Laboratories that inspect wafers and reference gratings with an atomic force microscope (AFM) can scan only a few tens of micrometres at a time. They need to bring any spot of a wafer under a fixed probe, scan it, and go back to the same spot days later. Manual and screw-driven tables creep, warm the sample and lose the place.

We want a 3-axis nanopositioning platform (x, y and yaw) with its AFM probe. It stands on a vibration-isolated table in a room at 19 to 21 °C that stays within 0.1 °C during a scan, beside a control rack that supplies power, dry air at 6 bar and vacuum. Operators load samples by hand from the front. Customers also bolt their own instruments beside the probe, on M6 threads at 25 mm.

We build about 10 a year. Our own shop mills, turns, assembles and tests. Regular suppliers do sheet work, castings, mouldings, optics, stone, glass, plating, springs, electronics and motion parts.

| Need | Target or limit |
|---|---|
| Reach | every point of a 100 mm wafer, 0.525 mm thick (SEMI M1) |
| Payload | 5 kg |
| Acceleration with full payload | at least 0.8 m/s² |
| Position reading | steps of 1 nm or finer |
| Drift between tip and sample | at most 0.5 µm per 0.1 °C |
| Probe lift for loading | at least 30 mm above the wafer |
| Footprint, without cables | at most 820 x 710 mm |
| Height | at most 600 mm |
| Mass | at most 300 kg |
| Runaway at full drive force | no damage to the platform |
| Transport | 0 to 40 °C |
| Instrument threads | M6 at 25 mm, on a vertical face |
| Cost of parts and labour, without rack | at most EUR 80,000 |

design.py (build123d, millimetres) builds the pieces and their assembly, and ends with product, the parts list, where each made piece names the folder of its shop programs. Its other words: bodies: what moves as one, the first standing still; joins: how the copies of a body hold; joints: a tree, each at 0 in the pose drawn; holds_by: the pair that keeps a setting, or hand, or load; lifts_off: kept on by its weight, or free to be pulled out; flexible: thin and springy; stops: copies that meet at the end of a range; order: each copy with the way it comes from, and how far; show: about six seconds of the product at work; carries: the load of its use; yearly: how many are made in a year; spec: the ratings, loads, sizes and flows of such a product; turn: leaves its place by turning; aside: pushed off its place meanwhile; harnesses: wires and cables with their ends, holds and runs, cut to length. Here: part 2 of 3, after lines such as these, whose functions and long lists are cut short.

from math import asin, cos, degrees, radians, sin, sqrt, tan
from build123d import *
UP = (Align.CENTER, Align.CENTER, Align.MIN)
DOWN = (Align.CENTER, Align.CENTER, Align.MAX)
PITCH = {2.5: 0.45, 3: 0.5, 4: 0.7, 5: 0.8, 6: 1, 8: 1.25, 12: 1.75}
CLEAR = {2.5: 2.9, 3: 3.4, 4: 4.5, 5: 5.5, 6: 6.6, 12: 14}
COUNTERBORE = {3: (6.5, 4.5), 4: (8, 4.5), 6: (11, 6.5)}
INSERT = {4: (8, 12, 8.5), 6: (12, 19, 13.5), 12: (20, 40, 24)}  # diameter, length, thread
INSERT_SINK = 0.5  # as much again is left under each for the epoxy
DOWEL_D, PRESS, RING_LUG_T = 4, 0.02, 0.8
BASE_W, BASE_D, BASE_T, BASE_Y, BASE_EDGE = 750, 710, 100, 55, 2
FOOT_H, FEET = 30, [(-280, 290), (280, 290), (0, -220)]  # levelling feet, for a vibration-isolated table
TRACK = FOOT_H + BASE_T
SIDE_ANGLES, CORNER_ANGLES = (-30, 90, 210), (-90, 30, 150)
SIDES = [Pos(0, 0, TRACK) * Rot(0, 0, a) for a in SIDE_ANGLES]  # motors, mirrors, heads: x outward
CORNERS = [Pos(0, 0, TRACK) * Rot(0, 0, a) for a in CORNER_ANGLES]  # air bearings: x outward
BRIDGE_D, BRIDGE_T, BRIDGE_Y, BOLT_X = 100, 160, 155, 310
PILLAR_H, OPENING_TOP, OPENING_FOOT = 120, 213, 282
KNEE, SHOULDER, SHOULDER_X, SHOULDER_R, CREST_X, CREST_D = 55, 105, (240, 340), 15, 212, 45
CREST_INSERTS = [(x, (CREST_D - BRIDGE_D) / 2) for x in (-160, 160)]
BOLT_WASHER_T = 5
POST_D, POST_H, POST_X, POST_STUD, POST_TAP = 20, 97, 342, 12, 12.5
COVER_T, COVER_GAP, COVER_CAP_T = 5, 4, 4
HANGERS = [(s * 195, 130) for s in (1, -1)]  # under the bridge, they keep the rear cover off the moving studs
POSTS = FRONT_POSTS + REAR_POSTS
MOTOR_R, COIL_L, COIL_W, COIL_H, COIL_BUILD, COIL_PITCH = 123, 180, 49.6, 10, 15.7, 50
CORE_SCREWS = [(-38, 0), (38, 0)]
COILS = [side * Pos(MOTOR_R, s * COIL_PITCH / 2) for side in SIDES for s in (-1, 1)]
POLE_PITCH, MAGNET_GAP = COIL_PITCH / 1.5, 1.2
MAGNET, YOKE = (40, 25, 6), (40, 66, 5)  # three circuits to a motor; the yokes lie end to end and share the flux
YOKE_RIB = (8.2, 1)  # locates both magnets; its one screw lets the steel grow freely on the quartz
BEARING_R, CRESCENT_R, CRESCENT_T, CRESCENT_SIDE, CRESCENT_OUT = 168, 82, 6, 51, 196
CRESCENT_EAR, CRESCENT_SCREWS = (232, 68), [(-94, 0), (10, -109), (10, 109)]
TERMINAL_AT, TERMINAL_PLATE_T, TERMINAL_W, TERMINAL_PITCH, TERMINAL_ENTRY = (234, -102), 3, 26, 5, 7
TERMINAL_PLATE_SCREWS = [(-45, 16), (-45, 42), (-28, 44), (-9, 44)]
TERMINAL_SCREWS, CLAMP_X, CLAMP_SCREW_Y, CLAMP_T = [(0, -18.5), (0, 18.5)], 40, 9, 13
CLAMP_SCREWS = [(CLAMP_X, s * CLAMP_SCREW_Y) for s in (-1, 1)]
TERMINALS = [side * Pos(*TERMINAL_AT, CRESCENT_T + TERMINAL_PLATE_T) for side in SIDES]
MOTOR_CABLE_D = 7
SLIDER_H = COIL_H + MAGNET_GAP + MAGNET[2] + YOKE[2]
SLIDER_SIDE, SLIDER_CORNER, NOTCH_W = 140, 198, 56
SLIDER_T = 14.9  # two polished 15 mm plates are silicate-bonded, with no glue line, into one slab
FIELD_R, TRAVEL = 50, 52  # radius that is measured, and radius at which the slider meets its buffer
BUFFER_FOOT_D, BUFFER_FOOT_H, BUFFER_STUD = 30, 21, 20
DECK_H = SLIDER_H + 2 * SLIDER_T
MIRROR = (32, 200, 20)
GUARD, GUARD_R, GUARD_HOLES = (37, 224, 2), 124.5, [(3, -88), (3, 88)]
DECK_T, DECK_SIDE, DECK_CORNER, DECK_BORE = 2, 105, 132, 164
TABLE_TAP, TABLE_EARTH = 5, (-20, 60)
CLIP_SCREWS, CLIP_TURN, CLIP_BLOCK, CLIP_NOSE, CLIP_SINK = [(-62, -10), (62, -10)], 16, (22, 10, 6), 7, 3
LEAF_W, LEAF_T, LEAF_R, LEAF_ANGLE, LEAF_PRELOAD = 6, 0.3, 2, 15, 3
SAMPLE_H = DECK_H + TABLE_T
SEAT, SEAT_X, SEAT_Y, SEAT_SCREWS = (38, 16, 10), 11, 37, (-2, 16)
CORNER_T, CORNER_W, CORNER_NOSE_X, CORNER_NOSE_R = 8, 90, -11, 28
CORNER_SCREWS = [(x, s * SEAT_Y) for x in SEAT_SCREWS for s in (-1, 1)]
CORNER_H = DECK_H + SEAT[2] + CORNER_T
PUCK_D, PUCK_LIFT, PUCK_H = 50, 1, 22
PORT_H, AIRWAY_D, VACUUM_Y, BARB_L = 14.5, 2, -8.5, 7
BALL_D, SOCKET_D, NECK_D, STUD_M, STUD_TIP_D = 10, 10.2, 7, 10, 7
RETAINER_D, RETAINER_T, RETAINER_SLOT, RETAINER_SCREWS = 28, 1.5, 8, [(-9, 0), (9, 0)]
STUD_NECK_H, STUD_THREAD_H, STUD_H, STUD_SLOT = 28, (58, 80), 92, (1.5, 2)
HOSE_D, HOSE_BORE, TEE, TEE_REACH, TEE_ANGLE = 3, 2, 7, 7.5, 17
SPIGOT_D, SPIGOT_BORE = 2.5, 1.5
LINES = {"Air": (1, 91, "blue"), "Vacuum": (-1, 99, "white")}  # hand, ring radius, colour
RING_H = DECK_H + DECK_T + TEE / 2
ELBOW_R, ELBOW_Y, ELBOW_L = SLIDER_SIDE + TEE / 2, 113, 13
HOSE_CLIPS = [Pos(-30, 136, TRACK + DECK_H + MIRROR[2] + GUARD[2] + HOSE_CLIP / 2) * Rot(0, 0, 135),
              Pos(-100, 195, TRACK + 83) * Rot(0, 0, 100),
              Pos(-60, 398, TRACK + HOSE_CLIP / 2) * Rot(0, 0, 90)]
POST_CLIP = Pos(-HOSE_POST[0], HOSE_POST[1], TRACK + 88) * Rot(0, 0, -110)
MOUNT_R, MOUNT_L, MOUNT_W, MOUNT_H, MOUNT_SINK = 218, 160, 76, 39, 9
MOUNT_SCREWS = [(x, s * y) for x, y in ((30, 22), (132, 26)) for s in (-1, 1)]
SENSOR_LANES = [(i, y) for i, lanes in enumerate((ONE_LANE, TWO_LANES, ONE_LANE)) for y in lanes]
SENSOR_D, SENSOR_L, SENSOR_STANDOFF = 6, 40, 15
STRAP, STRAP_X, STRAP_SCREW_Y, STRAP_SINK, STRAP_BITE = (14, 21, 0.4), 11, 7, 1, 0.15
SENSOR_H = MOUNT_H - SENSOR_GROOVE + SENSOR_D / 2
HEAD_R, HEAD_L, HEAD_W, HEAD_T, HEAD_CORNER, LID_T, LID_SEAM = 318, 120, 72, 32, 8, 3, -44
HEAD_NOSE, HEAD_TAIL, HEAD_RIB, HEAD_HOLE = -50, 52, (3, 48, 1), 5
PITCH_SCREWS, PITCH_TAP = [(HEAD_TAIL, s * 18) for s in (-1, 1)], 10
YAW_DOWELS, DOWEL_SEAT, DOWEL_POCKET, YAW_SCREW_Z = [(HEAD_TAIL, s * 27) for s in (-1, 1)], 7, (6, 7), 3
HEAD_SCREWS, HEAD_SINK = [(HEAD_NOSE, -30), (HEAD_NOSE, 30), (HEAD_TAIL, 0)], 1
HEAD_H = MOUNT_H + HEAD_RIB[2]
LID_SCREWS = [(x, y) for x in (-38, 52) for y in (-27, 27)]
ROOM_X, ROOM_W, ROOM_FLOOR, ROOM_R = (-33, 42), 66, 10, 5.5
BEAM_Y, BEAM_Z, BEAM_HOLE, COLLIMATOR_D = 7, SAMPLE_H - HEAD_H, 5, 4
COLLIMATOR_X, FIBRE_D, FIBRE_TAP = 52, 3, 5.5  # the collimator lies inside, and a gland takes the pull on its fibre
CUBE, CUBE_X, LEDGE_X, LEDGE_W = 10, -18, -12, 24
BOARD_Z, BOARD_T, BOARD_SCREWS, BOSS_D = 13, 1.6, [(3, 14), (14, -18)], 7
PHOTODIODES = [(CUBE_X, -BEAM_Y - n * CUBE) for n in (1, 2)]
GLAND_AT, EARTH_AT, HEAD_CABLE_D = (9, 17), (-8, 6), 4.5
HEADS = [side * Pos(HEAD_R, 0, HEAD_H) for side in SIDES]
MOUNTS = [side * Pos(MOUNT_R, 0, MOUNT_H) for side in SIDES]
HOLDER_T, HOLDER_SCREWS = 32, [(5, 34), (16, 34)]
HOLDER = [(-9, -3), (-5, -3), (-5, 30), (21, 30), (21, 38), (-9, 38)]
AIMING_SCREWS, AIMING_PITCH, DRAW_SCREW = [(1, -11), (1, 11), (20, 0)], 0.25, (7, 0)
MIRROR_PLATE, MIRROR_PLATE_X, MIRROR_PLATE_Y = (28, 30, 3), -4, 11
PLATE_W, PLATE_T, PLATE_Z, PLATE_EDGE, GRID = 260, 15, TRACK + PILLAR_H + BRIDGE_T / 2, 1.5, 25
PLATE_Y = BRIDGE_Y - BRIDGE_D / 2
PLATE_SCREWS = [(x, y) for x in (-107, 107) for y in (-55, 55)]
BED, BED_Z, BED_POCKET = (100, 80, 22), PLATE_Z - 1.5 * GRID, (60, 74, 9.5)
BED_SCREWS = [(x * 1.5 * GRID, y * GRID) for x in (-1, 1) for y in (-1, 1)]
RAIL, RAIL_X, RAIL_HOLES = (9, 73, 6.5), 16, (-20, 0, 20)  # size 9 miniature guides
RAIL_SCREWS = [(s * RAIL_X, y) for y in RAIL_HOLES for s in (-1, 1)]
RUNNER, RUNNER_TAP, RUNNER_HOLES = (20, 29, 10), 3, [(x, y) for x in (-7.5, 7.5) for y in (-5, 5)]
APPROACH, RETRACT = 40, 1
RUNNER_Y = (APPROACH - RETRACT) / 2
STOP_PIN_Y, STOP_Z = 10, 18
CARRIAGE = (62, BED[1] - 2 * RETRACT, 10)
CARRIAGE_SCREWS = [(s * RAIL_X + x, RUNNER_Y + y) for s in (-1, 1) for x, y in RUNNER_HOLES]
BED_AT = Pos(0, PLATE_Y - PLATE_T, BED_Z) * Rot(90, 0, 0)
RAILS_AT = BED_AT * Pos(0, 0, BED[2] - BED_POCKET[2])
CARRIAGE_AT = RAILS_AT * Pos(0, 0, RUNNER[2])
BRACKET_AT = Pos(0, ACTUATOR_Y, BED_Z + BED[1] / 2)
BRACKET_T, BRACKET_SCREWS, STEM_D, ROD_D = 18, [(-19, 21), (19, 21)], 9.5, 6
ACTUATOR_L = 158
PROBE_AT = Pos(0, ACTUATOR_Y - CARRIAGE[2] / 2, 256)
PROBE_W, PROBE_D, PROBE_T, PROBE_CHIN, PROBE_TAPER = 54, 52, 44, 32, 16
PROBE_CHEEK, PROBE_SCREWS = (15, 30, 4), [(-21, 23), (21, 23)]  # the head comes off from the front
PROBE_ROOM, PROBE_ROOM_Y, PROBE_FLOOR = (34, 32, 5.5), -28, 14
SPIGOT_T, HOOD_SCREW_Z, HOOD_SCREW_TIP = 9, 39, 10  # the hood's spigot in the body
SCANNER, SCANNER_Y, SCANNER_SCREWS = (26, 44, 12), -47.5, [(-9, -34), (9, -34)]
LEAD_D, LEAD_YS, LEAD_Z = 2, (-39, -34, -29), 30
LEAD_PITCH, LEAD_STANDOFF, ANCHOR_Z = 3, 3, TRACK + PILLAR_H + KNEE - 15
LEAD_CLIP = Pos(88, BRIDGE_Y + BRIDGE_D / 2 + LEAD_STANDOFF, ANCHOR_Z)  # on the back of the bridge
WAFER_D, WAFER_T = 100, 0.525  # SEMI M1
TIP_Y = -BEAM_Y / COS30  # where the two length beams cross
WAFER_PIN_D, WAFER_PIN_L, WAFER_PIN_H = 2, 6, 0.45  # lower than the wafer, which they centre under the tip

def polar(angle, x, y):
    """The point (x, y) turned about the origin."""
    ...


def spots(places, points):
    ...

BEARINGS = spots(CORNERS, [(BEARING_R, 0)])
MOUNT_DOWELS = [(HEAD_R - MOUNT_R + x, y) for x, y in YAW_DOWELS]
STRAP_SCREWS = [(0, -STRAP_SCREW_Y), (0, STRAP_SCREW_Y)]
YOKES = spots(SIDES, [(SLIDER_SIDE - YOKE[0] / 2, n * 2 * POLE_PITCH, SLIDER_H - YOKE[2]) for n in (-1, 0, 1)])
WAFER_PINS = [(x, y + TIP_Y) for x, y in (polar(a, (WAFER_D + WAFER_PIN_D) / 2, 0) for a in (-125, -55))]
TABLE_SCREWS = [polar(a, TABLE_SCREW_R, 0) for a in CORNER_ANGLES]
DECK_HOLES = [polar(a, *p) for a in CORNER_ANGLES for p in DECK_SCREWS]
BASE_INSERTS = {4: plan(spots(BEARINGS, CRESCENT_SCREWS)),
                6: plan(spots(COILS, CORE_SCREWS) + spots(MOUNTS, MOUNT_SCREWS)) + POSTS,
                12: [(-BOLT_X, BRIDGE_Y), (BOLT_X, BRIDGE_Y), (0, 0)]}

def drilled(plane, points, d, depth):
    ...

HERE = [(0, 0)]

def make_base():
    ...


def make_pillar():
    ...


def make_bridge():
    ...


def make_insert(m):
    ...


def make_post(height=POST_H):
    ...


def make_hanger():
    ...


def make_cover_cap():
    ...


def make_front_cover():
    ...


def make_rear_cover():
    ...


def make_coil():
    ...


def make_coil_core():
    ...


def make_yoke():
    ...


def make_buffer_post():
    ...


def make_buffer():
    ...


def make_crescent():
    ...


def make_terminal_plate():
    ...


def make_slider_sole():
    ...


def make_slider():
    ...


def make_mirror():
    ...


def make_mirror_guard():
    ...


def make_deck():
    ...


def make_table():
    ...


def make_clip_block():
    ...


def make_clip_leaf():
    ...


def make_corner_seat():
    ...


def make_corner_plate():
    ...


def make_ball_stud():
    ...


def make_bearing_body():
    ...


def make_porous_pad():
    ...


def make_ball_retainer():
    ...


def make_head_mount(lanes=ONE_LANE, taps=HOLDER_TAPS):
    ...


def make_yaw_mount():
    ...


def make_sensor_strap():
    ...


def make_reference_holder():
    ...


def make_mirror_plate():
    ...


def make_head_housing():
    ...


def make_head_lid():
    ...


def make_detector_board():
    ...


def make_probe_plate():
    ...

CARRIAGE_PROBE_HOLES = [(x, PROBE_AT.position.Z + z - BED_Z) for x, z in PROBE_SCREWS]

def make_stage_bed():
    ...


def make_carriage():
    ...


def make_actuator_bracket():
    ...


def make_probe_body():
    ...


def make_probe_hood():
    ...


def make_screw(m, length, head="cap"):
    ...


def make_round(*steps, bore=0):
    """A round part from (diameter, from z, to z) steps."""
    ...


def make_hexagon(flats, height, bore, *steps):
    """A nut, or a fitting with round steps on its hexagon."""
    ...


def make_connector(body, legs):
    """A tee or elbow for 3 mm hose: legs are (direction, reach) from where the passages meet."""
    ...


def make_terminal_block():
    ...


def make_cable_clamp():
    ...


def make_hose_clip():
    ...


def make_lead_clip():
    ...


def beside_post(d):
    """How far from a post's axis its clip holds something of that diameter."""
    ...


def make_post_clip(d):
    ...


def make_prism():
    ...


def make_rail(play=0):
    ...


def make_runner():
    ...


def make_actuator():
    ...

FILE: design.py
def make_scanner():
    tip = TRACK + SAMPLE_H + WAFER_T + APPROACH - PROBE_AT.position.Z
    with BuildPart() as p:
        with Locations((0, SCANNER_Y)):
            Box(*SCANNER, align=DOWN)
        with Locations((0, TIP_Y - PROBE_AT.position.Y, tip)):
            Cone(0.3, 3, -tip - SCANNER[2], align=UP)
        drilled(0, SCANNER_SCREWS, 3, 9)
    return p.part


THERMOMETER_D, THERMOMETER_X = 4, (-36, 14)
THERMOMETER_Y = beside_post(THERMOMETER_D)
THERMOMETER_AT = Pos(*POSTS[0], TRACK + 55) * Rot(0, 0, -8)
CLIPS = [Pos(x, y, TRACK + SAMPLE_H) * Rot(0, 0, 90 + CLIP_TURN * x / abs(x)) for x, y in CLIP_SCREWS]
HOLDERS = [MOUNTS[0] * Pos(0, 0, HOLDER_T / 2), MOUNTS[2] * Pos(0, 0, HOLDER_T / 2) * Rot(180, 0, 0)]  # the rear head reads yaw and has none
OUTWARD, INWARD, UPSIDE_DOWN = Rot(0, 90, 0), Rot(0, -90, 0), Rot(180, 0, 0)
SENSORS = [SIDES[i] * Pos(SLIDER_SIDE + FIELD_R + SENSOR_STANDOFF, y, SENSOR_H) for i, y in SENSOR_LANES]
STRAPS = [MOUNTS[i] * Pos(STRAP_X, y, STRAP_BITE - STRAP_SINK) for i, y in SENSOR_LANES]
TEES = [place for s, r, _ in LINES.values() for place in
        [c * Rot(0, 0, -s * TEE_ANGLE) * Pos(r, 0, RING_H) for c in CORNERS] + [SIDES[1] * Pos(r, 0, RING_H) * INWARD]]
ELBOWS = [c * Rot(0, 0, s * 60) * Pos(ELBOW_R, -s * ELBOW_Y, DECK_H + TEE / 2) for s, _, _ in LINES.values() for c in CORNERS]
BARBS = [b * Pos(0, s * PUCK_D / 2, PORT_H) * Rot(-s * 90, 0, 0) for s, _, _ in LINES.values() for b in BEARINGS]
BOLTS = [Pos(s * BOLT_X, BRIDGE_Y, TRACK) * Rot(0, 0, 90 - s * 90) for s in (-1, 1)]
BRIDGE_AT = Pos(0, BRIDGE_Y, TRACK + PILLAR_H)
PLATE_AT = Pos(0, PLATE_Y, PLATE_Z) * Rot(90, 0, 0)


def copies(part, places, points=HERE, z=0, turn=Rot(0, 0, 0)):
    return [place * Pos(0, 0, z) * turn * part for place in spots(places, points)]


if __name__ == "__main__":
    track = Pos(0, 0, TRACK)
    small_insert, slider_insert, insert, large_insert = [Pos(0, 0, -INSERT_SINK) * make_insert(m) for m in (4, 4, 6, 12)]
    cube, prism, reference = Box(CUBE, CUBE, CUBE), make_prism(), make_round((7, 0, 2))
    tee = make_connector(TEE, [((1, 0, 0), TEE_REACH), ((0, 1, 0), TEE_REACH), ((0, -1, 0), TEE_REACH)])
    elbow = make_connector(ELBOW_L, [((-1, 0, 0), ELBOW_L), ((0, 0, -1), TEE_REACH)])
    holder_screw, yaw_screw, magnet = make_screw(3, 40), make_screw(3, 6, "set"), Box(*MAGNET)
    cover_cap, cover_screw = make_cover_cap(), make_screw(5, 20, "sunk")
    # In the yaw head two wedges are turned until its second beam is parallel to the first, and then cemented.
    wedge = make_round((BEAM_HOLE - 0.05, -6, 0), (8, 0, 4), bore=3)
    assembly = Compound(children=[
        track * make_base(),  # Base-1
        *copies(small_insert, [track], BASE_INSERTS[4]),  # Small insert
        *copies(slider_insert, [track], TABLE_SCREWS + DECK_HOLES, DECK_H),  # Slider insert
        *copies(slider_insert, YOKES, HERE, YOKE[2], UPSIDE_DOWN),  # Slider insert
        *copies(insert, [track], BASE_INSERTS[6]),  # Insert
        *copies(insert, [PLATE_AT], PLATE_SCREWS),  # Insert
        *copies(insert, [BRIDGE_AT], CREST_INSERTS, BRIDGE_T),  # Insert
        *copies(insert, [track], HANGERS, PILLAR_H, UPSIDE_DOWN),  # Insert
        *copies(large_insert, [track], BASE_INSERTS[12]),  # Large insert
        *copies(large_insert, [track], FEET, -BASE_T, UPSIDE_DOWN),  # Large insert
        *copies(make_hexagon(30, 14, 0, (70, 14 - FOOT_H, 0), (12, 14, 34)), [track], FEET, -BASE_T - 14),  # Foot
        *copies(make_coil_core(), COILS),  # Coil core
        *copies(make_coil(), COILS),  # Coil
        *copies(make_screw(6, 12), COILS, CORE_SCREWS, COIL_H - COUNTERBORE[6][1]),  # Core screw
        *copies(make_crescent(), BEARINGS),  # Crescent
        *copies(make_screw(4, 12, "sunk"), BEARINGS, CRESCENT_SCREWS, CRESCENT_T),  # Crescent screw
        *copies(make_terminal_plate(), TERMINALS, z=-TERMINAL_PLATE_T),  # Terminal plate
        *copies(make_screw(2.5, 8, "sunk"), TERMINALS, TERMINAL_PLATE_SCREWS),  # Terminal plate screw
        *copies(make_terminal_block(), TERMINALS),  # Terminal block
        *copies(make_screw(3, 6), TERMINALS, TERMINAL_SCREWS, 3),  # Terminal screw
        *copies(make_cable_clamp(), TERMINALS, [(CLAMP_X, 0)]),  # Cable clamp
        *copies(make_screw(3, 16), TERMINALS, CLAMP_SCREWS, CLAMP_T),  # Clamp screw
        track * make_buffer_post(),  # Buffer post-1
        track * Pos(0, 0, BUFFER_FOOT_H) * make_buffer(),  # Buffer-1
        Pos(0, 0, TRACK + SLIDER_H) * make_slider_sole(),  # Slider sole-1
        Pos(0, 0, TRACK + SLIDER_H + SLIDER_T) * make_slider(),  # Slider-1
        *copies(make_yoke(), YOKES),  # Yoke
        *[y * Pos(0, s * POLE_PITCH / 2, -MAGNET[2] / 2) * Rot(90 - s * 90, 0, 0) * magnet for y in YOKES for s in (-1, 1)],  # Magnet
        *copies(make_screw(4, 12), YOKES, HERE, -YOKE_RIB[1], UPSIDE_DOWN),  # Yoke screw
        *copies(make_mirror(), SIDES, [(SLIDER_SIDE - MIRROR[0] / 2, 0)], DECK_H),  # Mirror
        *copies(make_mirror_guard(), SIDES, [(GUARD_R, 0)], DECK_H + MIRROR[2]),  # Mirror guard
        Pos(0, 0, TRACK + DECK_H) * make_deck(),  # Deck-1
        *copies(make_screw(4, 8), [track], DECK_HOLES, DECK_H + DECK_T),  # Deck screw
        Pos(0, 0, TRACK + DECK_H) * make_table(),  # Table-1
        *copies(make_screw(4, 16), [track], TABLE_SCREWS, SAMPLE_H - COUNTERBORE[4][1]),  # Table screw
        *copies(make_round((WAFER_PIN_D, 0, WAFER_PIN_L)), [track], WAFER_PINS, SAMPLE_H + WAFER_PIN_H - WAFER_PIN_L),  # Wafer pin
        track * Pos(*TABLE_EARTH, SAMPLE_H + RING_LUG_T) * make_screw(2.5, 5),  # Drain screw-1
        *copies(make_clip_leaf(), CLIPS),  # Clip leaf
        *copies(make_clip_block(), CLIPS, z=LEAF_T),  # Clip block
        *copies(make_screw(3, 8), CLIPS, z=LEAF_T + CLIP_BLOCK[2] - CLIP_SINK),  # Clip screw
        *copies(make_corner_seat(), BEARINGS, [(SEAT_X, -SEAT_Y), (SEAT_X, SEAT_Y)], DECK_H),  # Corner seat
        *copies(make_corner_plate(), BEARINGS, z=CORNER_H - CORNER_T),  # Corner plate
        *copies(make_screw(4, 12), BEARINGS, CORNER_SCREWS, CORNER_H - COUNTERBORE[4][1]),  # Corner screw
        *copies(make_ball_stud(), BEARINGS),  # Ball stud
        *copies(make_round((20, 0, 2), bore=10.5), BEARINGS, z=CORNER_H),  # Stud washer
        *copies(make_hexagon(16, 5, STUD_M), BEARINGS, z=CORNER_H + 2),  # Lock nut
        *copies(make_bearing_body(), BEARINGS),  # Bearing body
        *copies(make_porous_pad(), BEARINGS),  # Porous pad
        *copies(make_ball_retainer(), BEARINGS, z=PUCK_H),  # Ball retainer
        *copies(make_screw(3, 6), BEARINGS, RETAINER_SCREWS, PUCK_H + RETAINER_T),  # Retainer screw
        *copies(make_hexagon(5, 2.5, SPIGOT_BORE, (3, -3, 0), (SPIGOT_D, 2.5, BARB_L)), BARBS),  # Hose barb
        *copies(tee, TEES),  # Hose tee
        *copies(elbow, ELBOWS),  # Hose elbow
        *copies(make_hose_clip(), HOSE_CLIPS),  # Hose clip
        *copies(make_head_mount(), MOUNTS[::2]),  # Head mount
        MOUNTS[1] * make_yaw_mount(),  # Yaw mount-1
        *copies(make_round((DOWEL_D, 0, 12)), MOUNTS, MOUNT_DOWELS, 1 - DOWEL_SEAT),  # Yaw dowel
        *copies(make_screw(6, 40), MOUNTS, MOUNT_SCREWS, -MOUNT_SINK),  # Mount screw
        *copies(make_round((SENSOR_D, 0, SENSOR_L)), SENSORS, turn=OUTWARD),  # Home sensor
        *copies(make_sensor_strap(), STRAPS),  # Sensor strap
        *copies(make_screw(3, 6), STRAPS, STRAP_SCREWS, STRAP[2]),  # Strap screw
        *copies(make_reference_holder(), HOLDERS),  # Reference holder
        *copies(holder_screw, MOUNTS[:1], HOLDER_SCREWS, HOLDER_T),  # Holder screw
        *copies(holder_screw, MOUNTS[2:], [(x, -y) for x, y in HOLDER_SCREWS], HOLDER_T),  # Holder screw
        *copies(make_screw(3, 8, "set"), HOLDERS, [(MIRROR_PLATE_X - 8, *at) for at in AIMING_SCREWS], turn=INWARD),  # Aiming screw
        *copies(make_mirror_plate(), HOLDERS, turn=Plane.YZ.offset(MIRROR_PLATE_X).location),  # Mirror plate
        *copies(make_round((7, 0, 0.5), bore=3.2), HOLDERS, [(HOLDER[0][0], *DRAW_SCREW)], turn=INWARD),  # Draw washer
        *copies(make_screw(3, 10), HOLDERS, [(HOLDER[0][0] - 0.5, *DRAW_SCREW)], turn=INWARD),  # Draw screw
        *[side * Pos(MOUNT_R + MIRROR_PLATE_X + MIRROR_PLATE[2], s * BEAM_Y, SAMPLE_H) * OUTWARD * reference for side, s in zip(SIDES[::2], (1, -1))],  # Reference mirror
        *copies(make_head_housing(), HEADS),  # Head housing
        *copies(make_screw(4, 40), HEADS, HEAD_SCREWS, HEAD_T - HEAD_SINK),  # Head screw
        *copies(make_screw(3, 10, "set"), HEADS, PITCH_SCREWS, 10 - HEAD_RIB[2]),  # Pitch screw
        *[h * Pos(x, y + s * (DOWEL_D / 2 + 6), YAW_SCREW_Z) * Rot(-s * 90, 0, 0) * yaw_screw for h in HEADS for s, (x, y) in zip((-1, 1), YAW_DOWELS)],  # Yaw screw
        *[HEADS[1] * Pos(x, BEAM_Y, BEAM_Z) * turn * wedge for x, turn in ((-HEAD_L / 2, INWARD), (ROOM_X[0], OUTWARD))],  # Beam wedge
        *copies(make_detector_board(), HEADS, z=BOARD_Z),  # Detector board
        *copies(make_screw(3, 6), HEADS, BOARD_SCREWS, BOARD_Z + BOARD_T),  # Board screw
        *copies(cube, HEADS, [(CUBE_X, -BEAM_Y)], BEAM_Z),  # Beam splitter
        *copies(prism, HEADS, [(CUBE_X, BEAM_Y)], BEAM_Z),  # Fold prism
        *copies(Box(1, LEDGE_W, CUBE), HEADS, [(CUBE_X - CUBE / 2 - 0.5, 0)], BEAM_Z),  # Wave plate
        *copies(cube, HEADS, PHOTODIODES[:1], BEAM_Z),  # Analyser
        *copies(prism, HEADS, PHOTODIODES[1:], BEAM_Z, INWARD * Rot(180, 0, 0)),  # Detector prism
        *copies(make_round((COLLIMATOR_D - 0.03, -14, 0)), HEADS, [(COLLIMATOR_X, -BEAM_Y)], BEAM_Z, OUTWARD),  # Collimator
        *copies(make_hexagon(8, 3, FIBRE_D, (6, -4, 0), (7, 3, 12)), HEADS, [(HEAD_L / 2, -BEAM_Y)], BEAM_Z, OUTWARD),  # Fibre gland
        *copies(make_hexagon(11, 3, HEAD_CABLE_D, (8, -6, 0), (10, 3, 12)), HEADS, [(HEAD_L / 2, *GLAND_AT)], turn=OUTWARD),  # Cable gland
        *copies(make_screw(4, 6), HEADS, [(HEAD_L / 2 + RING_LUG_T, *EARTH_AT)], turn=OUTWARD),  # Earth screw
        *copies(make_head_lid(), HEADS, z=HEAD_T),  # Head lid
        *copies(make_screw(2.5, 8, "sunk"), HEADS, LID_SCREWS, HEAD_T + LID_T),  # Lid screw
        *copies(make_pillar(), BOLTS),  # Pillar
        BRIDGE_AT * make_bridge(),  # Bridge-1
        *copies(make_round((35, 0, BOLT_WASHER_T), bore=13), BOLTS, z=PILLAR_H + SHOULDER),  # Bridge washer
        *copies(make_screw(12, 250), BOLTS, z=PILLAR_H + SHOULDER + BOLT_WASHER_T),  # Bridge bolt
        PLATE_AT * make_probe_plate(),  # Probe plate-1
        *copies(make_screw(6, 20), [PLATE_AT], PLATE_SCREWS, PLATE_T - COUNTERBORE[6][1]),  # Plate screw
        BED_AT * make_stage_bed(),  # Stage bed-1
        *copies(make_screw(6, 25), [BED_AT], BED_SCREWS, BED[2] - COUNTERBORE[6][1]),  # Bed screw
        *copies(make_rail(), [RAILS_AT], [(-RAIL_X, 0), (RAIL_X, 0)]),  # Guide rail
        *copies(make_screw(3, 8), [RAILS_AT], RAIL_SCREWS, 3),  # Rail screw
        *copies(make_runner(), [RAILS_AT], [(-RAIL_X, RUNNER_Y), (RAIL_X, RUNNER_Y)]),  # Guide runner
        CARRIAGE_AT * make_carriage(),  # Carriage-1
        *copies(make_screw(3, 8), [CARRIAGE_AT], CARRIAGE_SCREWS, CARRIAGE[2] - COUNTERBORE[3][1]),  # Carriage screw
        CARRIAGE_AT * Pos(0, STOP_PIN_Y, -7) * make_round((DOWEL_D, 0, 16)),  # Stop pin-1
        BED_AT * Pos(0, STOP_PIN_Y - DOWEL_D / 2 - APPROACH - 16, STOP_Z) * Rot(90, 0, 0) * make_screw(3, 16, "set"),  # Stop screw-1
        BED_AT * Pos(0, -BED[1] / 2, STOP_Z) * Rot(90, 0, 0) * make_hexagon(5.5, 1.5, 3),  # Stop nut-1
        BRACKET_AT * make_actuator_bracket(),  # Actuator bracket-1
        *copies(make_screw(4, 20), [BRACKET_AT], BRACKET_SCREWS, BRACKET_T - COUNTERBORE[4][1]),  # Bracket screw
        BRACKET_AT * Pos(0, 0, BRACKET_T) * make_actuator(),  # Actuator-1
        BRACKET_AT * Pos(0, 0, -RETRACT) * make_round((4, -7, 0), (ROD_D, 0, 75)),  # Actuator rod-1
        BRACKET_AT * Pos(STEM_D / 2 - 0.01 + 5, 0, BRACKET_T / 2) * OUTWARD * make_screw(4, 5, "set"),  # Stem screw-1
        PROBE_AT * make_probe_body(),  # Probe body-1
        *copies(make_screw(4, 55), [CARRIAGE_AT], CARRIAGE_PROBE_HOLES, CARRIAGE[2] + PROBE_D - PROBE_CHEEK[2]),  # Probe screw
        *copies(make_round((CLEAR[3] + 0.1, -6, 0), (4.6, 0, 1), bore=LEAD_D), [PROBE_AT], [(-PROBE_W / 2, y) for y in LEAD_YS], LEAD_Z, INWARD),  # Lead bush
        PROBE_AT * make_scanner(),  # Scanner-1
        *copies(make_screw(3, 20), [PROBE_AT], SCANNER_SCREWS, PROBE_FLOOR),  # Scanner screw
        PROBE_AT * Pos(0, 0, PROBE_T) * make_probe_hood(),  # Probe hood-1
        PROBE_AT * Pos(0, HOOD_SCREW_TIP - 8 - PROBE_D, HOOD_SCREW_Z) * Rot(90, 0, 0) * make_screw(3, 8, "set"),  # Hood screw-1
        LEAD_CLIP * make_lead_clip(),  # Lead clip-1
        *copies(make_post(), [track], POSTS),  # Post
        *copies(make_hanger(), [track], HANGERS, PILLAR_H, UPSIDE_DOWN),  # Hanger
        POST_CLIP * make_post_clip(2 * HOSE_D),  # Post clip-1
        THERMOMETER_AT * make_post_clip(THERMOMETER_D),  # Thermometer clip-1
        THERMOMETER_AT * Pos(0, -THERMOMETER_Y) * OUTWARD * make_round((THERMOMETER_D, *THERMOMETER_X)),  # Air thermometer-1
        Pos(0, 0, TRACK + POST_H) * make_front_cover(),  # Front cover-1
        Pos(0, 0, TRACK + POST_H) * make_rear_cover(),  # Rear cover-1
        *copies(cover_cap, [track], POSTS, POST_H + COVER_T),  # Cover cap
        *copies(cover_cap, [track], HANGERS, POST_H, UPSIDE_DOWN),  # Cover cap
        *copies(cover_screw, [track], POSTS, POST_H + COVER_T + COVER_CAP_T),  # Cover screw
        *copies(cover_screw, [track], HANGERS, POST_H - COVER_CAP_T, UPSIDE_DOWN),  # Cover screw
    ])


# Wiring. Every cable and hose goes on to the control rack, which is a unit of its own.
def spot(frame, *xyz):
    return list((frame * Pos(*xyz)).position)


def way(frame, *xyz):
    return list((frame * Pos(*xyz)).position - frame.position)


def end(copy, by, frame, at, out, **more):
    return {"on": copy, "by": by, "at": spot(frame, *at), "out": way(frame, *out), **more}


def hold(frame, at=(0, 0, 0), **by):
    return {"at": spot(frame, *at), "along": way(frame, 1, 0, 0), **by}


def to_rack(route):
    """The open end of a cable at the last point of its route, and the points before it."""
    return {"by": "open", "at": route[-1], "out": list((Vector(route[-2]) - Vector(route[-1])).normalized())}, route[:-1]


def spliced(route):
    """A pigtail is threaded bare, and then fused to the fibre that comes from the rack."""
    tip, points = to_rack(route)
    return {"by": "splice", "at": tip["at"], "along": tip["out"]}, points


def cable(kind, d, start, finish, nets=()):
    colours = ("red", "black", "white", "yellow", "brown", "blue", "grey", "violet")
    cores = [[net, str(n + 1), str(n + 1), "green-yellow" if net == "PE" else colours[n], 0.2] for n, net in enumerate(nets)]
    return {"kind": kind, "d": d, "from": start, "to": finish, **({"cores": cores} if cores else {})}


def single(name, kind, d, start, finish, route, length, nets=(), **more):
    return {"name": name, "ends": {"a": start, "b": finish}, "runs": [["a", length, *route, "b"]],
            "cables": [cable(kind, d, "a", "b", nets)], **more}


def head_route(i, y, h, sweep):
    """From behind a head, out over the edge of the base."""
    if i == 1:
        return [spot(SIDES[i], 425, y, h - 1), spot(SIDES[i], 445, y, h - 5)]
    s = i - 1
    return [spot(SIDES[i], 420, y + s * sweep / 8, h - 3), spot(SIDES[i], 445, y + s * sweep / 2, h - 11), spot(SIDES[i], 465, y + s * sweep, h - 23)]


def motor_harness(i):
    side, block, name = SIDES[i], TERMINALS[i], f"Terminal block-{i + 1}"
    floor, tip = TRACK + MOTOR_CABLE_D / 2 + 0.5, MOTOR_R + COIL_L / 2
    rack, route = to_rack([[[255, -243, floor], [341, -250, floor], [385, -253, floor], [408, -256, floor - 3]],
                           [[102, 340, floor], [102, 415, floor], [102, 440, floor - 2]],
                           [[-335, -80, floor], [-385, -120, floor], [-405, -138, floor - 2]]][i])
    row = {"row": way(side, 0, 1, 0), "pitch": TERMINAL_PITCH}
    nets = {"A+": "red", "A-": "black", "PE": "green-yellow", "B+": "brown", "B-": "blue"}  # the PE pole's foot earths the terminal plate
    lead = "0.5 mm2 PTFE"
    return {"name": f"Motor {i + 1}", "after": f"Clamp screw-{2 * i + 2}",
            "ends": {"a": end(f"Coil-{2 * i + 1}", "lead", side, (tip, -COIL_PITCH / 2, 3), (0.5, -1, 0), row=[0, 0, 1], pitch=1.6),
                     "b": end(f"Coil-{2 * i + 2}", "lead", side, (tip, COIL_PITCH / 2, 7.5), (0.5, -1, 0), row=[0, 0, 1], pitch=1.6),
                     "ta": end(name, "spring", block, (-TERMINAL_W / 2, -1.5 * TERMINAL_PITCH, TERMINAL_ENTRY), (-1, 0, 0), **row),
                     "tb": end(name, "spring", block, (-TERMINAL_W / 2, 1.5 * TERMINAL_PITCH, TERMINAL_ENTRY), (-1, 0, 0), **row),
                     "t": end(name, "spring", block, (TERMINAL_W / 2, 0, TERMINAL_ENTRY), (1, 0, 0), **row),
                     "jacket": {"by": "strip", **hold(block, (CLAMP_X - 8, 0, CLAMP_T / 2))}, "rack": rack},
            "holds": {"clamp": hold(block, (CLAMP_X, 0, CLAMP_T / 2), by=f"Cable clamp-{i + 1}")},
            "runs": [{"via": ["a", 95, spot(side, 213, -45, 10), spot(side, 208, -70, 13), spot(side, 208, -106, 15), "ta"], "dressed": True},
                     ["b", 130, spot(side, 215.5, 0, 8), spot(side, 215.5, -40, 11), spot(side, 211, -80, 14), "tb"],
                     ["t", 18, "jacket", 8, "clamp", (228, 178, 150)[i], *route, "rack"]],
            "wires": [[net, f"{c}.{n}", f"t{c}.{n}", f"{lead} {nets[net]}", 1.5]
                      for c in "ab" for n, net in ((1, c.upper() + "+"), (2, c.upper() + "-"))]
            + [[net, f"t.{n}", f"jacket.{n}", f"0.5 mm2 {colour}", 1.5] for n, (net, colour) in enumerate(nets.items(), 1)],
            "cables": [{"kind": "5x0.5 screened cable", "d": MOTOR_CABLE_D, "from": "jacket", "to": "rack",
                        "cores": [[net, str(n), str(n), colour, 1.5] for n, (net, colour) in enumerate(nets.items(), 1)]}]}


def head_harnesses(i):
    head, n, rear, extra = HEADS[i], i + 1, HEAD_L / 2, (26, 0, 26)[i]
    rack, route = to_rack(head_route(i, GLAND_AT[0], HEAD_H + GLAND_AT[1], 6))
    earth, earth_route = to_rack(head_route(i, EARTH_AT[0], HEAD_H - 16, 6))
    laser, laser_route = spliced(head_route(i, -BEAM_Y, SAMPLE_H, 6))
    return [{"name": f"Head signal {n}", "after": f"Cable gland-{n}",
             "ends": {"board": {"board": f"Detector board-{n}", "ref": "J1", "fitted_in_place": True}, "rack": rack},
             "holds": {"gland": hold(head, (rear + 6, *GLAND_AT), by=f"Cable gland-{n}")},
             "runs": [["board", 42, "gland", 60 + extra, *route, "rack"]],
             "cables": [cable("4x0.14 screened cable", HEAD_CABLE_D, "board", "rack", ("+5V", "GND", "SIN", "COS"))]},
            {"name": f"Laser fibre {n}", "after": f"Fibre gland-{n}",
             "ends": {"lens": end(f"Collimator-{n}", "lead", head, (COLLIMATOR_X, -BEAM_Y, BEAM_Z), (1, 0, 0)), "rack": laser},
             "holds": {"gland": hold(head, (rear + 6, -BEAM_Y, BEAM_Z), by=f"Fibre gland-{n}")},
             "runs": [["lens", 14, "gland", 62 + extra, *laser_route, "rack"]], "cables": [cable("black fibre", FIBRE_D, "lens", "rack")]},
            *[single(f"Home sensor {k}", "blue fibre", FIBRE_D, end(f"Home sensor-{k}", "lead", SENSORS[k - 1], (SENSOR_L, 0, 0), (1, 0, 0)),
                     *spliced([spot(SIDES[i], 320, y, 14), *head_route(i, y, 14, 6)]), 207 + extra, after=f"Home sensor-{k}")
              for k, (side, y) in enumerate(SENSOR_LANES, 1) if side == i],
            {"name": f"Head earth {n}",
             "ends": {"lug": end(f"Earth screw-{n}", "ring M4", head, (rear, *EARTH_AT), (0, 0, -1), row=way(head, 1, 0, 0)), "rack": earth},
             "runs": [["lug", 72 + extra, *earth_route, "rack"]], "wires": [["PE", "lug.1", "rack.1", "1.5 mm2 green-yellow"]]}]


def slider_hoses(k, line):
    """One ring through four tees, and from three of them a branch to a bearing."""
    s, r, colour = LINES[line]
    hoses = []

    def hose(start, finish, route, length, after="Hose clip-1"):
        hoses.append(single(f"{line} hose {len(hoses) + 1}", f"{colour} PU hose 3x2", HOSE_D, start, finish, route, length, after=after))

    def tee(n, *leg):
        return end(f"Hose tee-{4 * k + n + 1}", "fitting", TEES[4 * k + n], Vector(leg) * TEE_REACH, leg)

    angles = [a - s * TEE_ANGLE for a in CORNER_ANGLES] + [SIDE_ANGLES[1]]
    for a, b in ((0, 1), (1, 3), (3, 2), (2, 0)):
        arc = (angles[b] - angles[a]) % 360
        route = [[*polar(angles[a] + arc * f, r, 0), TRACK + RING_H] for f in (0.3, 0.5)]
        route.append([*polar(angles[b] - min(2 * TEE_ANGLE, 0.3 * arc), r, 0), TRACK + RING_H + 4.5 * (k and b != 3)])  # over the air branch
        hose(tee(a, 0, 1, 0), tee(b, 0, -1, 0), route, round(radians(arc) * r - 2 * TEE_REACH + 0.5))
    for n, corner in enumerate(CORNERS):
        j = 3 * k + n
        elbow = f"Hose elbow-{j + 1}", "fitting", ELBOWS[j]
        cross = [spot(corner, x, s * y, RING_H + dz) for x, y, dz in ((113, -27, 0), (134, 0, -1.7 * s), (148, 30, -1.5))]
        hose(tee(n, 1, 0, 0), end(*elbow, (-ELBOW_L, 0, 0), (-1, 0, 0)), cross, 122)
        hose(end(*elbow, (0, 0, -TEE_REACH), (0, 0, -1)), end(f"Hose barb-{j + 1}", "fitting", BARBS[j], (0, 0, BARB_L), (0, 0, 1)),
             [spot(corner, BEARING_R + 1, s * 64, PORT_H + 4)], 62.5, "Corner screw-12")
    return hoses


def feed_harness():
    last, low = HOSE_CLIPS[2], HOSE_CLIPS[0].position.Z  # the hoses lie flat to pass under the lowered probe
    ends = {line: end(f"Hose tee-{4 * k + 4}", "fitting", TEES[4 * k + 3], (TEE_REACH, 0, 0), (1, 0, 0)) for k, line in enumerate(LINES)}
    ends["table"] = end("Drain screw-1", "ring M2.5", Pos(*TABLE_EARTH, TRACK), (0, 0, SAMPLE_H), (0, 1, 0), row=[0, 0, 1])
    holds = {f"c{n}": hold(clip, by=f"Hose clip-{n}") for n, clip in enumerate(HOSE_CLIPS, 1)}
    return {"name": "Air feed", "after": "Post clip-1",
            "ends": {**ends, "rack": {"by": "open", "at": spot(last, 40, 0, 0), "out": way(last, -1, 0, 0)}},
            "holds": {**holds, "post": hold(POST_CLIP, (0, -beside_post(2 * HOSE_D), 0), by="Post clip-1")},
            "runs": [["Air", 70, [-4, 96, low], "c1"], ["Vacuum", 59, [-3, 107, low], "c1"], ["table", 75, [-16, 100, low - 3], "c1"],
                     ["c1", 165, [-95, 140, low + 3], "c2", 128, [-116, 246, low + 8], "post", 168, "c3", 40, "rack"]],
            "wires": [["GND", "table.1", "rack.1", "AWG30 flex black"]],  # drains the sample's charge
            "cables": [cable(f"{colour} PU hose 3x2", HOSE_D, line, "rack") for line, (_, _, colour) in LINES.items()]}


def over_bridge(name, after, kind, d, nets, start, front, anchor, **holds):
    """A lead that is anchored on the back of the bridge and leaves over the rear cover."""
    x, y, _ = anchor["at"]
    floor = TRACK + POST_H + COVER_T + d / 2 + 0.5
    rack, route = to_rack([[x, y + 50, floor], [x, 410, floor], [x, 440, floor]])
    return {"name": name, "after": after, "ends": {"unit": start, "rack": rack},
            "holds": {"anchor": {**anchor, "along": [0, 0, -1], "after": "Stem screw-1"}, **holds},
            "runs": [["unit", *front, "anchor", 276, *route, "rack"]], "cables": [cable(kind, d, "unit", "rack", nets)]}


def probe_lead(n, name, nets):
    """Threaded and soldered to the scanner before that is screwed on, then gripped where it leaves the probe body."""
    y, dx = LEAD_YS[n], n * LEAD_PITCH
    inside = [spot(PROBE_AT, 0, y, PROBE_FLOOR), spot(PROBE_AT, -5, y, LEAD_Z - 5), spot(PROBE_AT, -16, y, LEAD_Z)]
    loop = [[dx - 52, 28, 310], [dx - 50, 46, 348], [dx - 38, 66, 382], [dx - 12, 80, 413], [dx + 12, 100, 428], [dx + 45, 137, 426], [dx + 75, 182, 380]]
    return over_bridge(name, "Probe body-1", f"white {len(nets)}x0.03 screened flex cable", LEAD_D, nets,
                       end("Scanner-1", "solder", PROBE_AT, (0, y, 0), (0, 0, 1), row=[1, 0, 0], pitch=0.6),
                       [49, *inside, "exit", 432, *loop], {"by": "Lead clip-1", "at": spot(LEAD_CLIP, dx - LEAD_PITCH, 0, 0)},
                       exit=hold(PROBE_AT, (2.5 - PROBE_W / 2, y, LEAD_Z), by=f"Lead bush-{n + 1}", after="Lead bush-3"))


harnesses = [*[motor_harness(i) for i in range(3)], *[h for i in range(3) for h in head_harnesses(i)],
             *[h for k, line in enumerate(LINES) for h in slider_hoses(k, line)], feed_harness(),
             # PE earths the scanner's case, and through it the probe body and its stage.
             probe_lead(0, "Piezo drive", ("PX", "PY", "PZ", "P0", "PE")), probe_lead(1, "Piezo sensors", ("+12V", "GND", "SX", "SY", "SZ")),
             probe_lead(2, "Cantilever signal", ("+5V", "GND", "OUT+", "OUT-")),
             over_bridge("Actuator lead", "Stem screw-1", "8x0.08 screened cable", 3.5, ("M+", "M-", "+5V", "GND", "ENC_A", "ENC_B", "TOP", "BOTTOM"),
                         end("Actuator-1", "lead", BRACKET_AT, (0, 0, BRACKET_T + ACTUATOR_L), (0, 0, 1)),
                         [208, [-6, 78, 524], [-24, 100, 480], [-56, 115, 432], "crest", 182, [-140, 133, 413], [-153, 155, 408], [-137, 185, 373]],
                         {"by": "glue", "on": "Bridge-1", "at": [-125, BRIDGE_Y + BRIDGE_D / 2 + 1.75, ANCHOR_Z]},
                         crest=hold(BRIDGE_AT, (-112, -27, BRIDGE_T + 1.75), by="glue", on="Bridge-1")),
             single("Thermometer lead", "4x0.14 cable", 3.5,
                    end("Air thermometer-1", "lead", THERMOMETER_AT, (THERMOMETER_X[1], -THERMOMETER_Y, 0), (1, 0, 0)),
                    *to_rack([[238, -293, TRACK + 12], [300, -275, TRACK + 4], [335, -256, TRACK + 11], [380, -258, TRACK + 10], [405, -265, TRACK + 4]]),
                    285, ("I+", "I-", "U+", "U-"))]


# The product
def named(piece, last, first=1):
    return [f"{piece}-{n}" for n in range(first, last + 1)]


def made(name, material, finish, **more):
    return {name: {"folder": name.lower().replace(" ", "_"), "material": material, "finish": finish, **more}}


def thread(d, z0, z1, male=True, pitch=None, at=(0, 0)):
    return {"male": male, "d": d, "pitch": pitch or PITCH[d], "from": [*at, z0], "to": [*at, z1]}


def put(names, direction=(0, 0, 1), travel=60):
    return {"put": [names] if isinstance(names, str) else names, "from": list(direction), "travel": travel}


def glued(names, others, join="glue"):
    """Shares the first copies out evenly among the second."""
    return [[name, others[n * len(others) // len(names)], join] for n, name in enumerate(names)]


def pressed(names, others):
    return glued(names, others, "press")


ALU, INVAR, STEEL, SHEET = "aluminium 6061-T6", "nickel alloy Invar", "stainless steel 303", "stainless steel 304"
STONE, TINT, BLACK, BRIGHT = "#3f423f granite", "#9aa2bc clear plastic", "#1c1c1e paint", "stainless steel"
ANODISED = "black anodised aluminium"
BELOW, FRONT, BEHIND = (0, 0, -1), (0, -1, 0), (0, 1, 0)
# The screws that the magnets pass over are of non-magnetic A4.
SCREWS = {"Core": "ISO4762 M6x12 A4", "Crescent": "ISO10642 M4x12 A4", "Terminal plate": "ISO10642 M2.5x8 A4", "Terminal": "ISO4762 M3x6",
          "Yoke": "ISO4762 M4x12 A4", "Drain": "ISO4762 M2.5x5", "Pitch": "ISO4026 M3x10", "Yaw": "ISO4026 M3x6", "Stop": "ISO4026 M3x16",
          "Clamp": "ISO4762 M3x16", "Deck": "ISO4762 M4x8", "Table": "ISO4762 M4x16", "Clip": "ISO4762 M3x8",
          "Corner": "ISO4762 M4x12", "Retainer": "ISO4762 M3x6", "Mount": "ISO4762 M6x40", "Strap": "ISO4762 M3x6",
          "Holder": "ISO4762 M3x40", "Draw": "ISO4762 M3x10", "Head": "ISO4762 M4x40", "Board": "ISO4762 M3x6",
          "Earth": "ISO4762 M4x6", "Lid": "ISO10642 M2.5x8", "Plate": "ISO4762 M6x20", "Bed": "ISO4762 M6x25",
          "Rail": "ISO4762 M3x8", "Carriage": "ISO4762 M3x8", "Bracket": "ISO4762 M4x20", "Stem": "ISO4026 M4x5",
          "Probe": "ISO4762 M4x55", "Scanner": "ISO4762 M3x20", "Hood": "ISO4026 M3x8", "Cover": "ISO10642 M5x20"}
GUIDE = "miniature linear ball guide, size 9, rail 73 long"
ACTUATOR = "DC servo micrometer actuator 12 V 2 W with 0.05 um encoder and two limit switches, 50 mm, 40 N, self-locking, non-rotating rod"


def bearing_steps(n):
    corner = CORNERS[n - 1]
    return [{"group": f"bearing {n}", "steps": [
        {"put": [f"Bearing body-{n}"]}, put(f"Porous pad-{n}", BELOW), put(f"Ball stud-{n}"),
        put(f"Ball retainer-{n}", way(corner, 0, -1, 0)), put(named("Retainer screw", 2 * n, 2 * n - 1)),
        put(f"Hose barb-{n}", way(corner, 0, 1, 0)), put(f"Hose barb-{n + 3}", way(corner, 0, -1, 0)),
        put(f"Corner plate-{n}"), put(f"Stud washer-{n}"), put(f"Lock nut-{n}")]},
        put(f"@bearing {n}", way(corner, 1, 0, 0), 90)]


def head_steps(n):
    side = SIDES[n - 1]
    return [*[put(f"{piece}-{n}", way(side, 1, 0, 0), 30) for piece in ("Collimator", "Fibre gland", "Earth screw", "Cable gland")],
            put(f"Yaw screw-{2 * n - 1}", way(side, 0, -1, 0), 15), put(f"Yaw screw-{2 * n}", way(side, 0, 1, 0), 15)]

def reference_steps(n):
    inward, outward = [way(HOLDERS[n - 1], s, 0, 0) for s in (-1, 1)]
    return [{"group": f"reference {n}", "steps": [
        {"put": [f"Reference holder-{n}"]}, put(named("Aiming screw", 3 * n, 3 * n - 2), inward), put(f"Mirror plate-{n}", outward),
        put(f"Draw washer-{n}", inward), put(f"Draw screw-{n}", inward), put(f"Reference mirror-{n}", outward)]},
        put(f"@reference {n}")]


SLIDER_STEPS = [
    {"put": ["Slider sole-1"]}, put("Slider-1"), put(named("Slider insert", 12)), put(named("Slider insert", 21, 13), BELOW),
    {"group": "magnet circuits", "steps": [{"put": named("Yoke", 9)}, put(named("Magnet", 18), BELOW)]},
    put("@magnet circuits", BELOW), put(named("Yoke screw", 9), BELOW),
    put(named("Hose elbow", 6) + named("Mirror", 3)), put(named("Mirror guard", 3)), put(named("Corner seat", 6)), put("Deck-1"),
    put(named("Deck screw", 9)), put(named("Hose tee", 8) + ["Hose clip-1"]),
    *[step for n in (1, 2, 3) for step in bearing_steps(n)], put(named("Corner screw", 12)),
    {"group": "table", "steps": [{"put": ["Table-1"]}, put(named("Wafer pin", 2))]}, put("@table"), put(named("Table screw", 3) + ["Drain screw-1"]),
    put(named("Clip leaf", 2)), put(named("Clip block", 2)), put(named("Clip screw", 2))]
CARRIAGE_STEPS = [{"put": ["Carriage-1"]}, put("Stop pin-1", BEHIND)]
PROBE_STEPS = [{"put": ["Probe body-1"]}, put("Scanner-1", BELOW), put(named("Scanner screw", 2)), put(named("Lead bush", 3), (-1, 0, 0))]


def copies_in(steps):
    return [c for step in steps for c in (copies_in(step["steps"]) if "group" in step else step["put"]) if c[0] != "@"]


product = {
    "name": "Planar nanopositioning platform",
    "yearly": 10,
    "pieces": {
        **made("Base", "granite", STONE), **made("Pillar", "granite", STONE), **made("Bridge", "granite", STONE),
        **made("Small insert", "stainless steel 316", BRIGHT), **made("Slider insert", INVAR, BRIGHT),
        **made("Large insert", "stainless steel 316", BRIGHT, threads=[thread(12, 0, -INSERT[12][2], male=False)]),
        **made("Insert", "stainless steel 316", BRIGHT, threads=[thread(6, 0, -INSERT[6][2], male=False)]),
        **made("Post", ALU, "aluminium", threads=[thread(6, -2, -POST_STUD)]), **made("Cover cap", ALU, "aluminium"),
        **made("Hanger", ALU, "aluminium", threads=[thread(6, -2, -POST_STUD)]),
        **made("Buffer post", ALU, "aluminium", threads=[thread(12, -4, -BUFFER_STUD)]), **made("Buffer", "rubber PU", "black rubber"),
        **made("Front cover", "acrylic", TINT), **made("Rear cover", "acrylic", TINT),
        **made("Coil", "copper winding", "copper"), **made("Coil core", ALU, "aluminium"), **made("Yoke", "mild steel S235", "nickel"),
        **made("Crescent", "acetal (POM)", "black plastic"), **made("Terminal plate", ALU, ANODISED),
        **made("Slider", "quartz glass", "clear"), **made("Slider sole", "quartz glass", "clear"), **made("Mirror", "quartz glass", "chrome"),
        **made("Mirror guard", INVAR, BLACK), **made("Deck", INVAR, "white paint"), **made("Table", "brass C360", "gold"),
        **made("Clip block", ALU, "aluminium"), **made("Clip leaf", "stainless spring steel 301", BRIGHT, flexible=True),
        **made("Corner seat", INVAR, BRIGHT),
        **made("Corner plate", INVAR, BRIGHT, threads=[thread(STUD_M, 0, CORNER_T, male=False, pitch=1)]),
        **made("Ball stud", "stainless steel 17-4PH", BRIGHT, threads=[thread(STUD_M, *STUD_THREAD_H, pitch=1)]),
        **made("Bearing body", ALU, "blue anodised aluminium"), **made("Porous pad", "graphite", "#2a2a2a plastic"), **made("Ball retainer", SHEET, BRIGHT),
        **made("Head mount", ALU, "aluminium"), **made("Yaw mount", ALU, "aluminium"),
        **made("Head housing", ALU, "aluminium"), **made("Head lid", ALU, "aluminium"),
        **made("Sensor strap", "stainless spring steel 301", BRIGHT, flexible=True),
        **made("Reference holder", INVAR, BRIGHT), **made("Mirror plate", INVAR, BRIGHT), **made("Detector board", "FR4", "green plastic"),
        **made("Probe plate", INVAR, "nickel"), **made("Stage bed", STEEL, "nickel"), **made("Carriage", ALU, ANODISED),
        **made("Actuator bracket", ALU, "aluminium"), **made("Probe body", ALU, "nickel"), **made("Probe hood", ALU, "white paint"),
        **{f"{use} screw": {"bought": size, "finish": BRIGHT} for use, size in SCREWS.items()},
        "Bridge bolt": {"bought": "ISO4762 M12x250", "finish": BRIGHT},
        "Bridge washer": {"bought": "heavy washer DIN 6340, 13 x 35 x 5", "finish": BRIGHT, "material": "steel"},
        "Stud washer": {"bought": "ISO7089 M10", "finish": BRIGHT},
        "Lock nut": {"bought": "ISO4035 M10x1", "finish": BRIGHT},  # sold as ISO 8675 with this fine thread
        "Foot": {"bought": "levelling mount M12, 70 across, 500 kg", "finish": BRIGHT, "material": "steel", "threads": [thread(12, 14, 34)]},
        "Magnet": {"bought": "NdFeB N48 block magnet 40 x 25 x 6, nickel plated", "finish": "nickel", "grams": 45},
        "Terminal block": {"bought": "5-pole spring terminal strip 2.5 mm2 with fixing flanges and an earthing foot on the middle pole", "finish": "light grey plastic", "grams": 18},
        "Cable clamp": {"bought": "two-screw strain relief clamp for 7 mm cable", "finish": "black plastic", "grams": 2},
        "Hose barb": {"bought": "barbed fitting M3 for 3 x 2 hose, with thread sealant", "finish": "nickel", "material": "brass", "threads": [thread(3, 0, -3)]},
        "Hose tee": {"bought": "miniature barbed tee for 3 x 2 hose", "finish": "#3f9be8 plastic", "material": "PBT", "grams": 0.6},
        "Hose elbow": {"bought": "miniature barbed elbow for 3 x 2 hose", "finish": "#3f7be8 plastic", "material": "PBT", "grams": 0.8},
        "Hose clip": {"bought": "clip for two 3 mm hoses", "finish": "black plastic", "material": "PA6", "grams": 0.5},
        "Lead clip": {"bought": "adhesive clip for three 2 mm leads", "finish": "black plastic", "material": "PA6", "grams": 1},
        "Home sensor": {"bought": "confocal distance probe, 6 across, 15 mm stand-off, 4 mm range, with fibre", "finish": BRIGHT, "material": "steel", "grams": 8},
        "Aiming screw": {"bought": "fine adjusting screw M3 x 0.25, 8 long", "finish": BRIGHT, "material": "steel", "threads": [thread(3, 0, -8, pitch=AIMING_PITCH)]},
        "Draw washer": {"bought": "DIN137 M3", "finish": BRIGHT},
        "Yaw dowel": {"bought": "ISO2338 4x12", "finish": BRIGHT},
        "Wafer pin": {"bought": "ISO2338 2x6", "finish": BRIGHT},
        "Stop pin": {"bought": "ISO2338 4x16", "finish": BRIGHT},
        "Stop nut": {"bought": "ISO4035 M3", "finish": BRIGHT},
        "Lead bush": {"bought": "strain relief bush for 2 mm cable", "finish": "white rubber", "material": "TPE", "grams": 0.1},
        "Beam wedge": {"bought": "wedge prism 10 arcmin, 633 nm, in a round cell", "finish": BLACK, "material": "aluminium", "grams": 1},
        "Reference mirror": {"bought": "plane laser mirror 7 x 2", "finish": "chrome", "material": "glass"},
        "Beam splitter": {"bought": "polarising beam splitter cube 10 mm, 633 nm", "finish": "clear", "material": "glass"},
        "Fold prism": {"bought": "right-angle prism 10 mm", "finish": "clear", "material": "glass"},
        "Wave plate": {"bought": "quarter-wave plate 24 x 10 x 1, 633 nm", "finish": "clear", "material": "glass"},
        "Analyser": {"bought": "splitter cube 10 mm with retarder and polarisers, 633 nm", "finish": "clear", "material": "glass"},
        "Detector prism": {"bought": "right-angle prism 10 mm, coated", "finish": "clear", "material": "glass"},
        "Collimator": {"bought": "pigtailed fibre collimator 4 mm, 633 nm", "finish": BRIGHT, "material": "steel", "grams": 1},
        "Fibre gland": {"bought": "cable gland M6 for 2 to 3.2 mm", "finish": "nickel", "material": "brass", "grams": 3, "threads": [thread(6, 0, -4)]},
        "Cable gland": {"bought": "cable gland M8 for 3 to 5 mm", "finish": "black plastic", "grams": 2, "threads": [thread(8, 0, -6)]},
        "Guide rail": {"bought": GUIDE, "finish": BRIGHT, "material": "steel"},
        "Guide runner": {"bought": GUIDE, "finish": BRIGHT, "material": "steel",
                         "threads": [thread(3, RUNNER[2], RUNNER[2] - RUNNER_TAP, male=False, at=p) for p in RUNNER_HOLES]},
        "Actuator": {"bought": ACTUATOR, "finish": BLACK, "material": "aluminium", "grams": 130},
        "Actuator rod": {"bought": ACTUATOR, "finish": BRIGHT, "material": "steel", "threads": [thread(4, 0, -7)]},
        "Scanner": {"bought": "AFM piezo scanner 30 x 30 x 10 um with plug-in self-sensing cantilever, built-in preamplifiers and solder pads",
                    "finish": "chrome", "material": "titanium", "grams": 60, "threads": [thread(3, 0, -9, male=False, at=p) for p in SCANNER_SCREWS]},
        "Air thermometer": {"bought": "Pt100 air probe 4 x 50 with lead", "finish": BRIGHT, "material": "steel", "grams": 4},
        "Post clip": {"bought": "spring clip, 20 mm post to two 3 mm hoses", "finish": "black plastic", "flexible": True, "grams": 1},
        "Thermometer clip": {"bought": "spring clip, 20 mm post to 4 mm probe", "finish": "light grey plastic", "flexible": True, "grams": 1},
    },
    "bodies": {"frame": ["Base-1"], "hose knee": ["Hose clip-2"], "slider": copies_in(SLIDER_STEPS),
               "probe": copies_in(CARRIAGE_STEPS + PROBE_STEPS) + named("Guide runner", 2) + named("Carriage screw", 8) + named("Probe screw", 2)
               + ["Probe hood-1", "Hood screw-1", "Actuator rod-1"]},
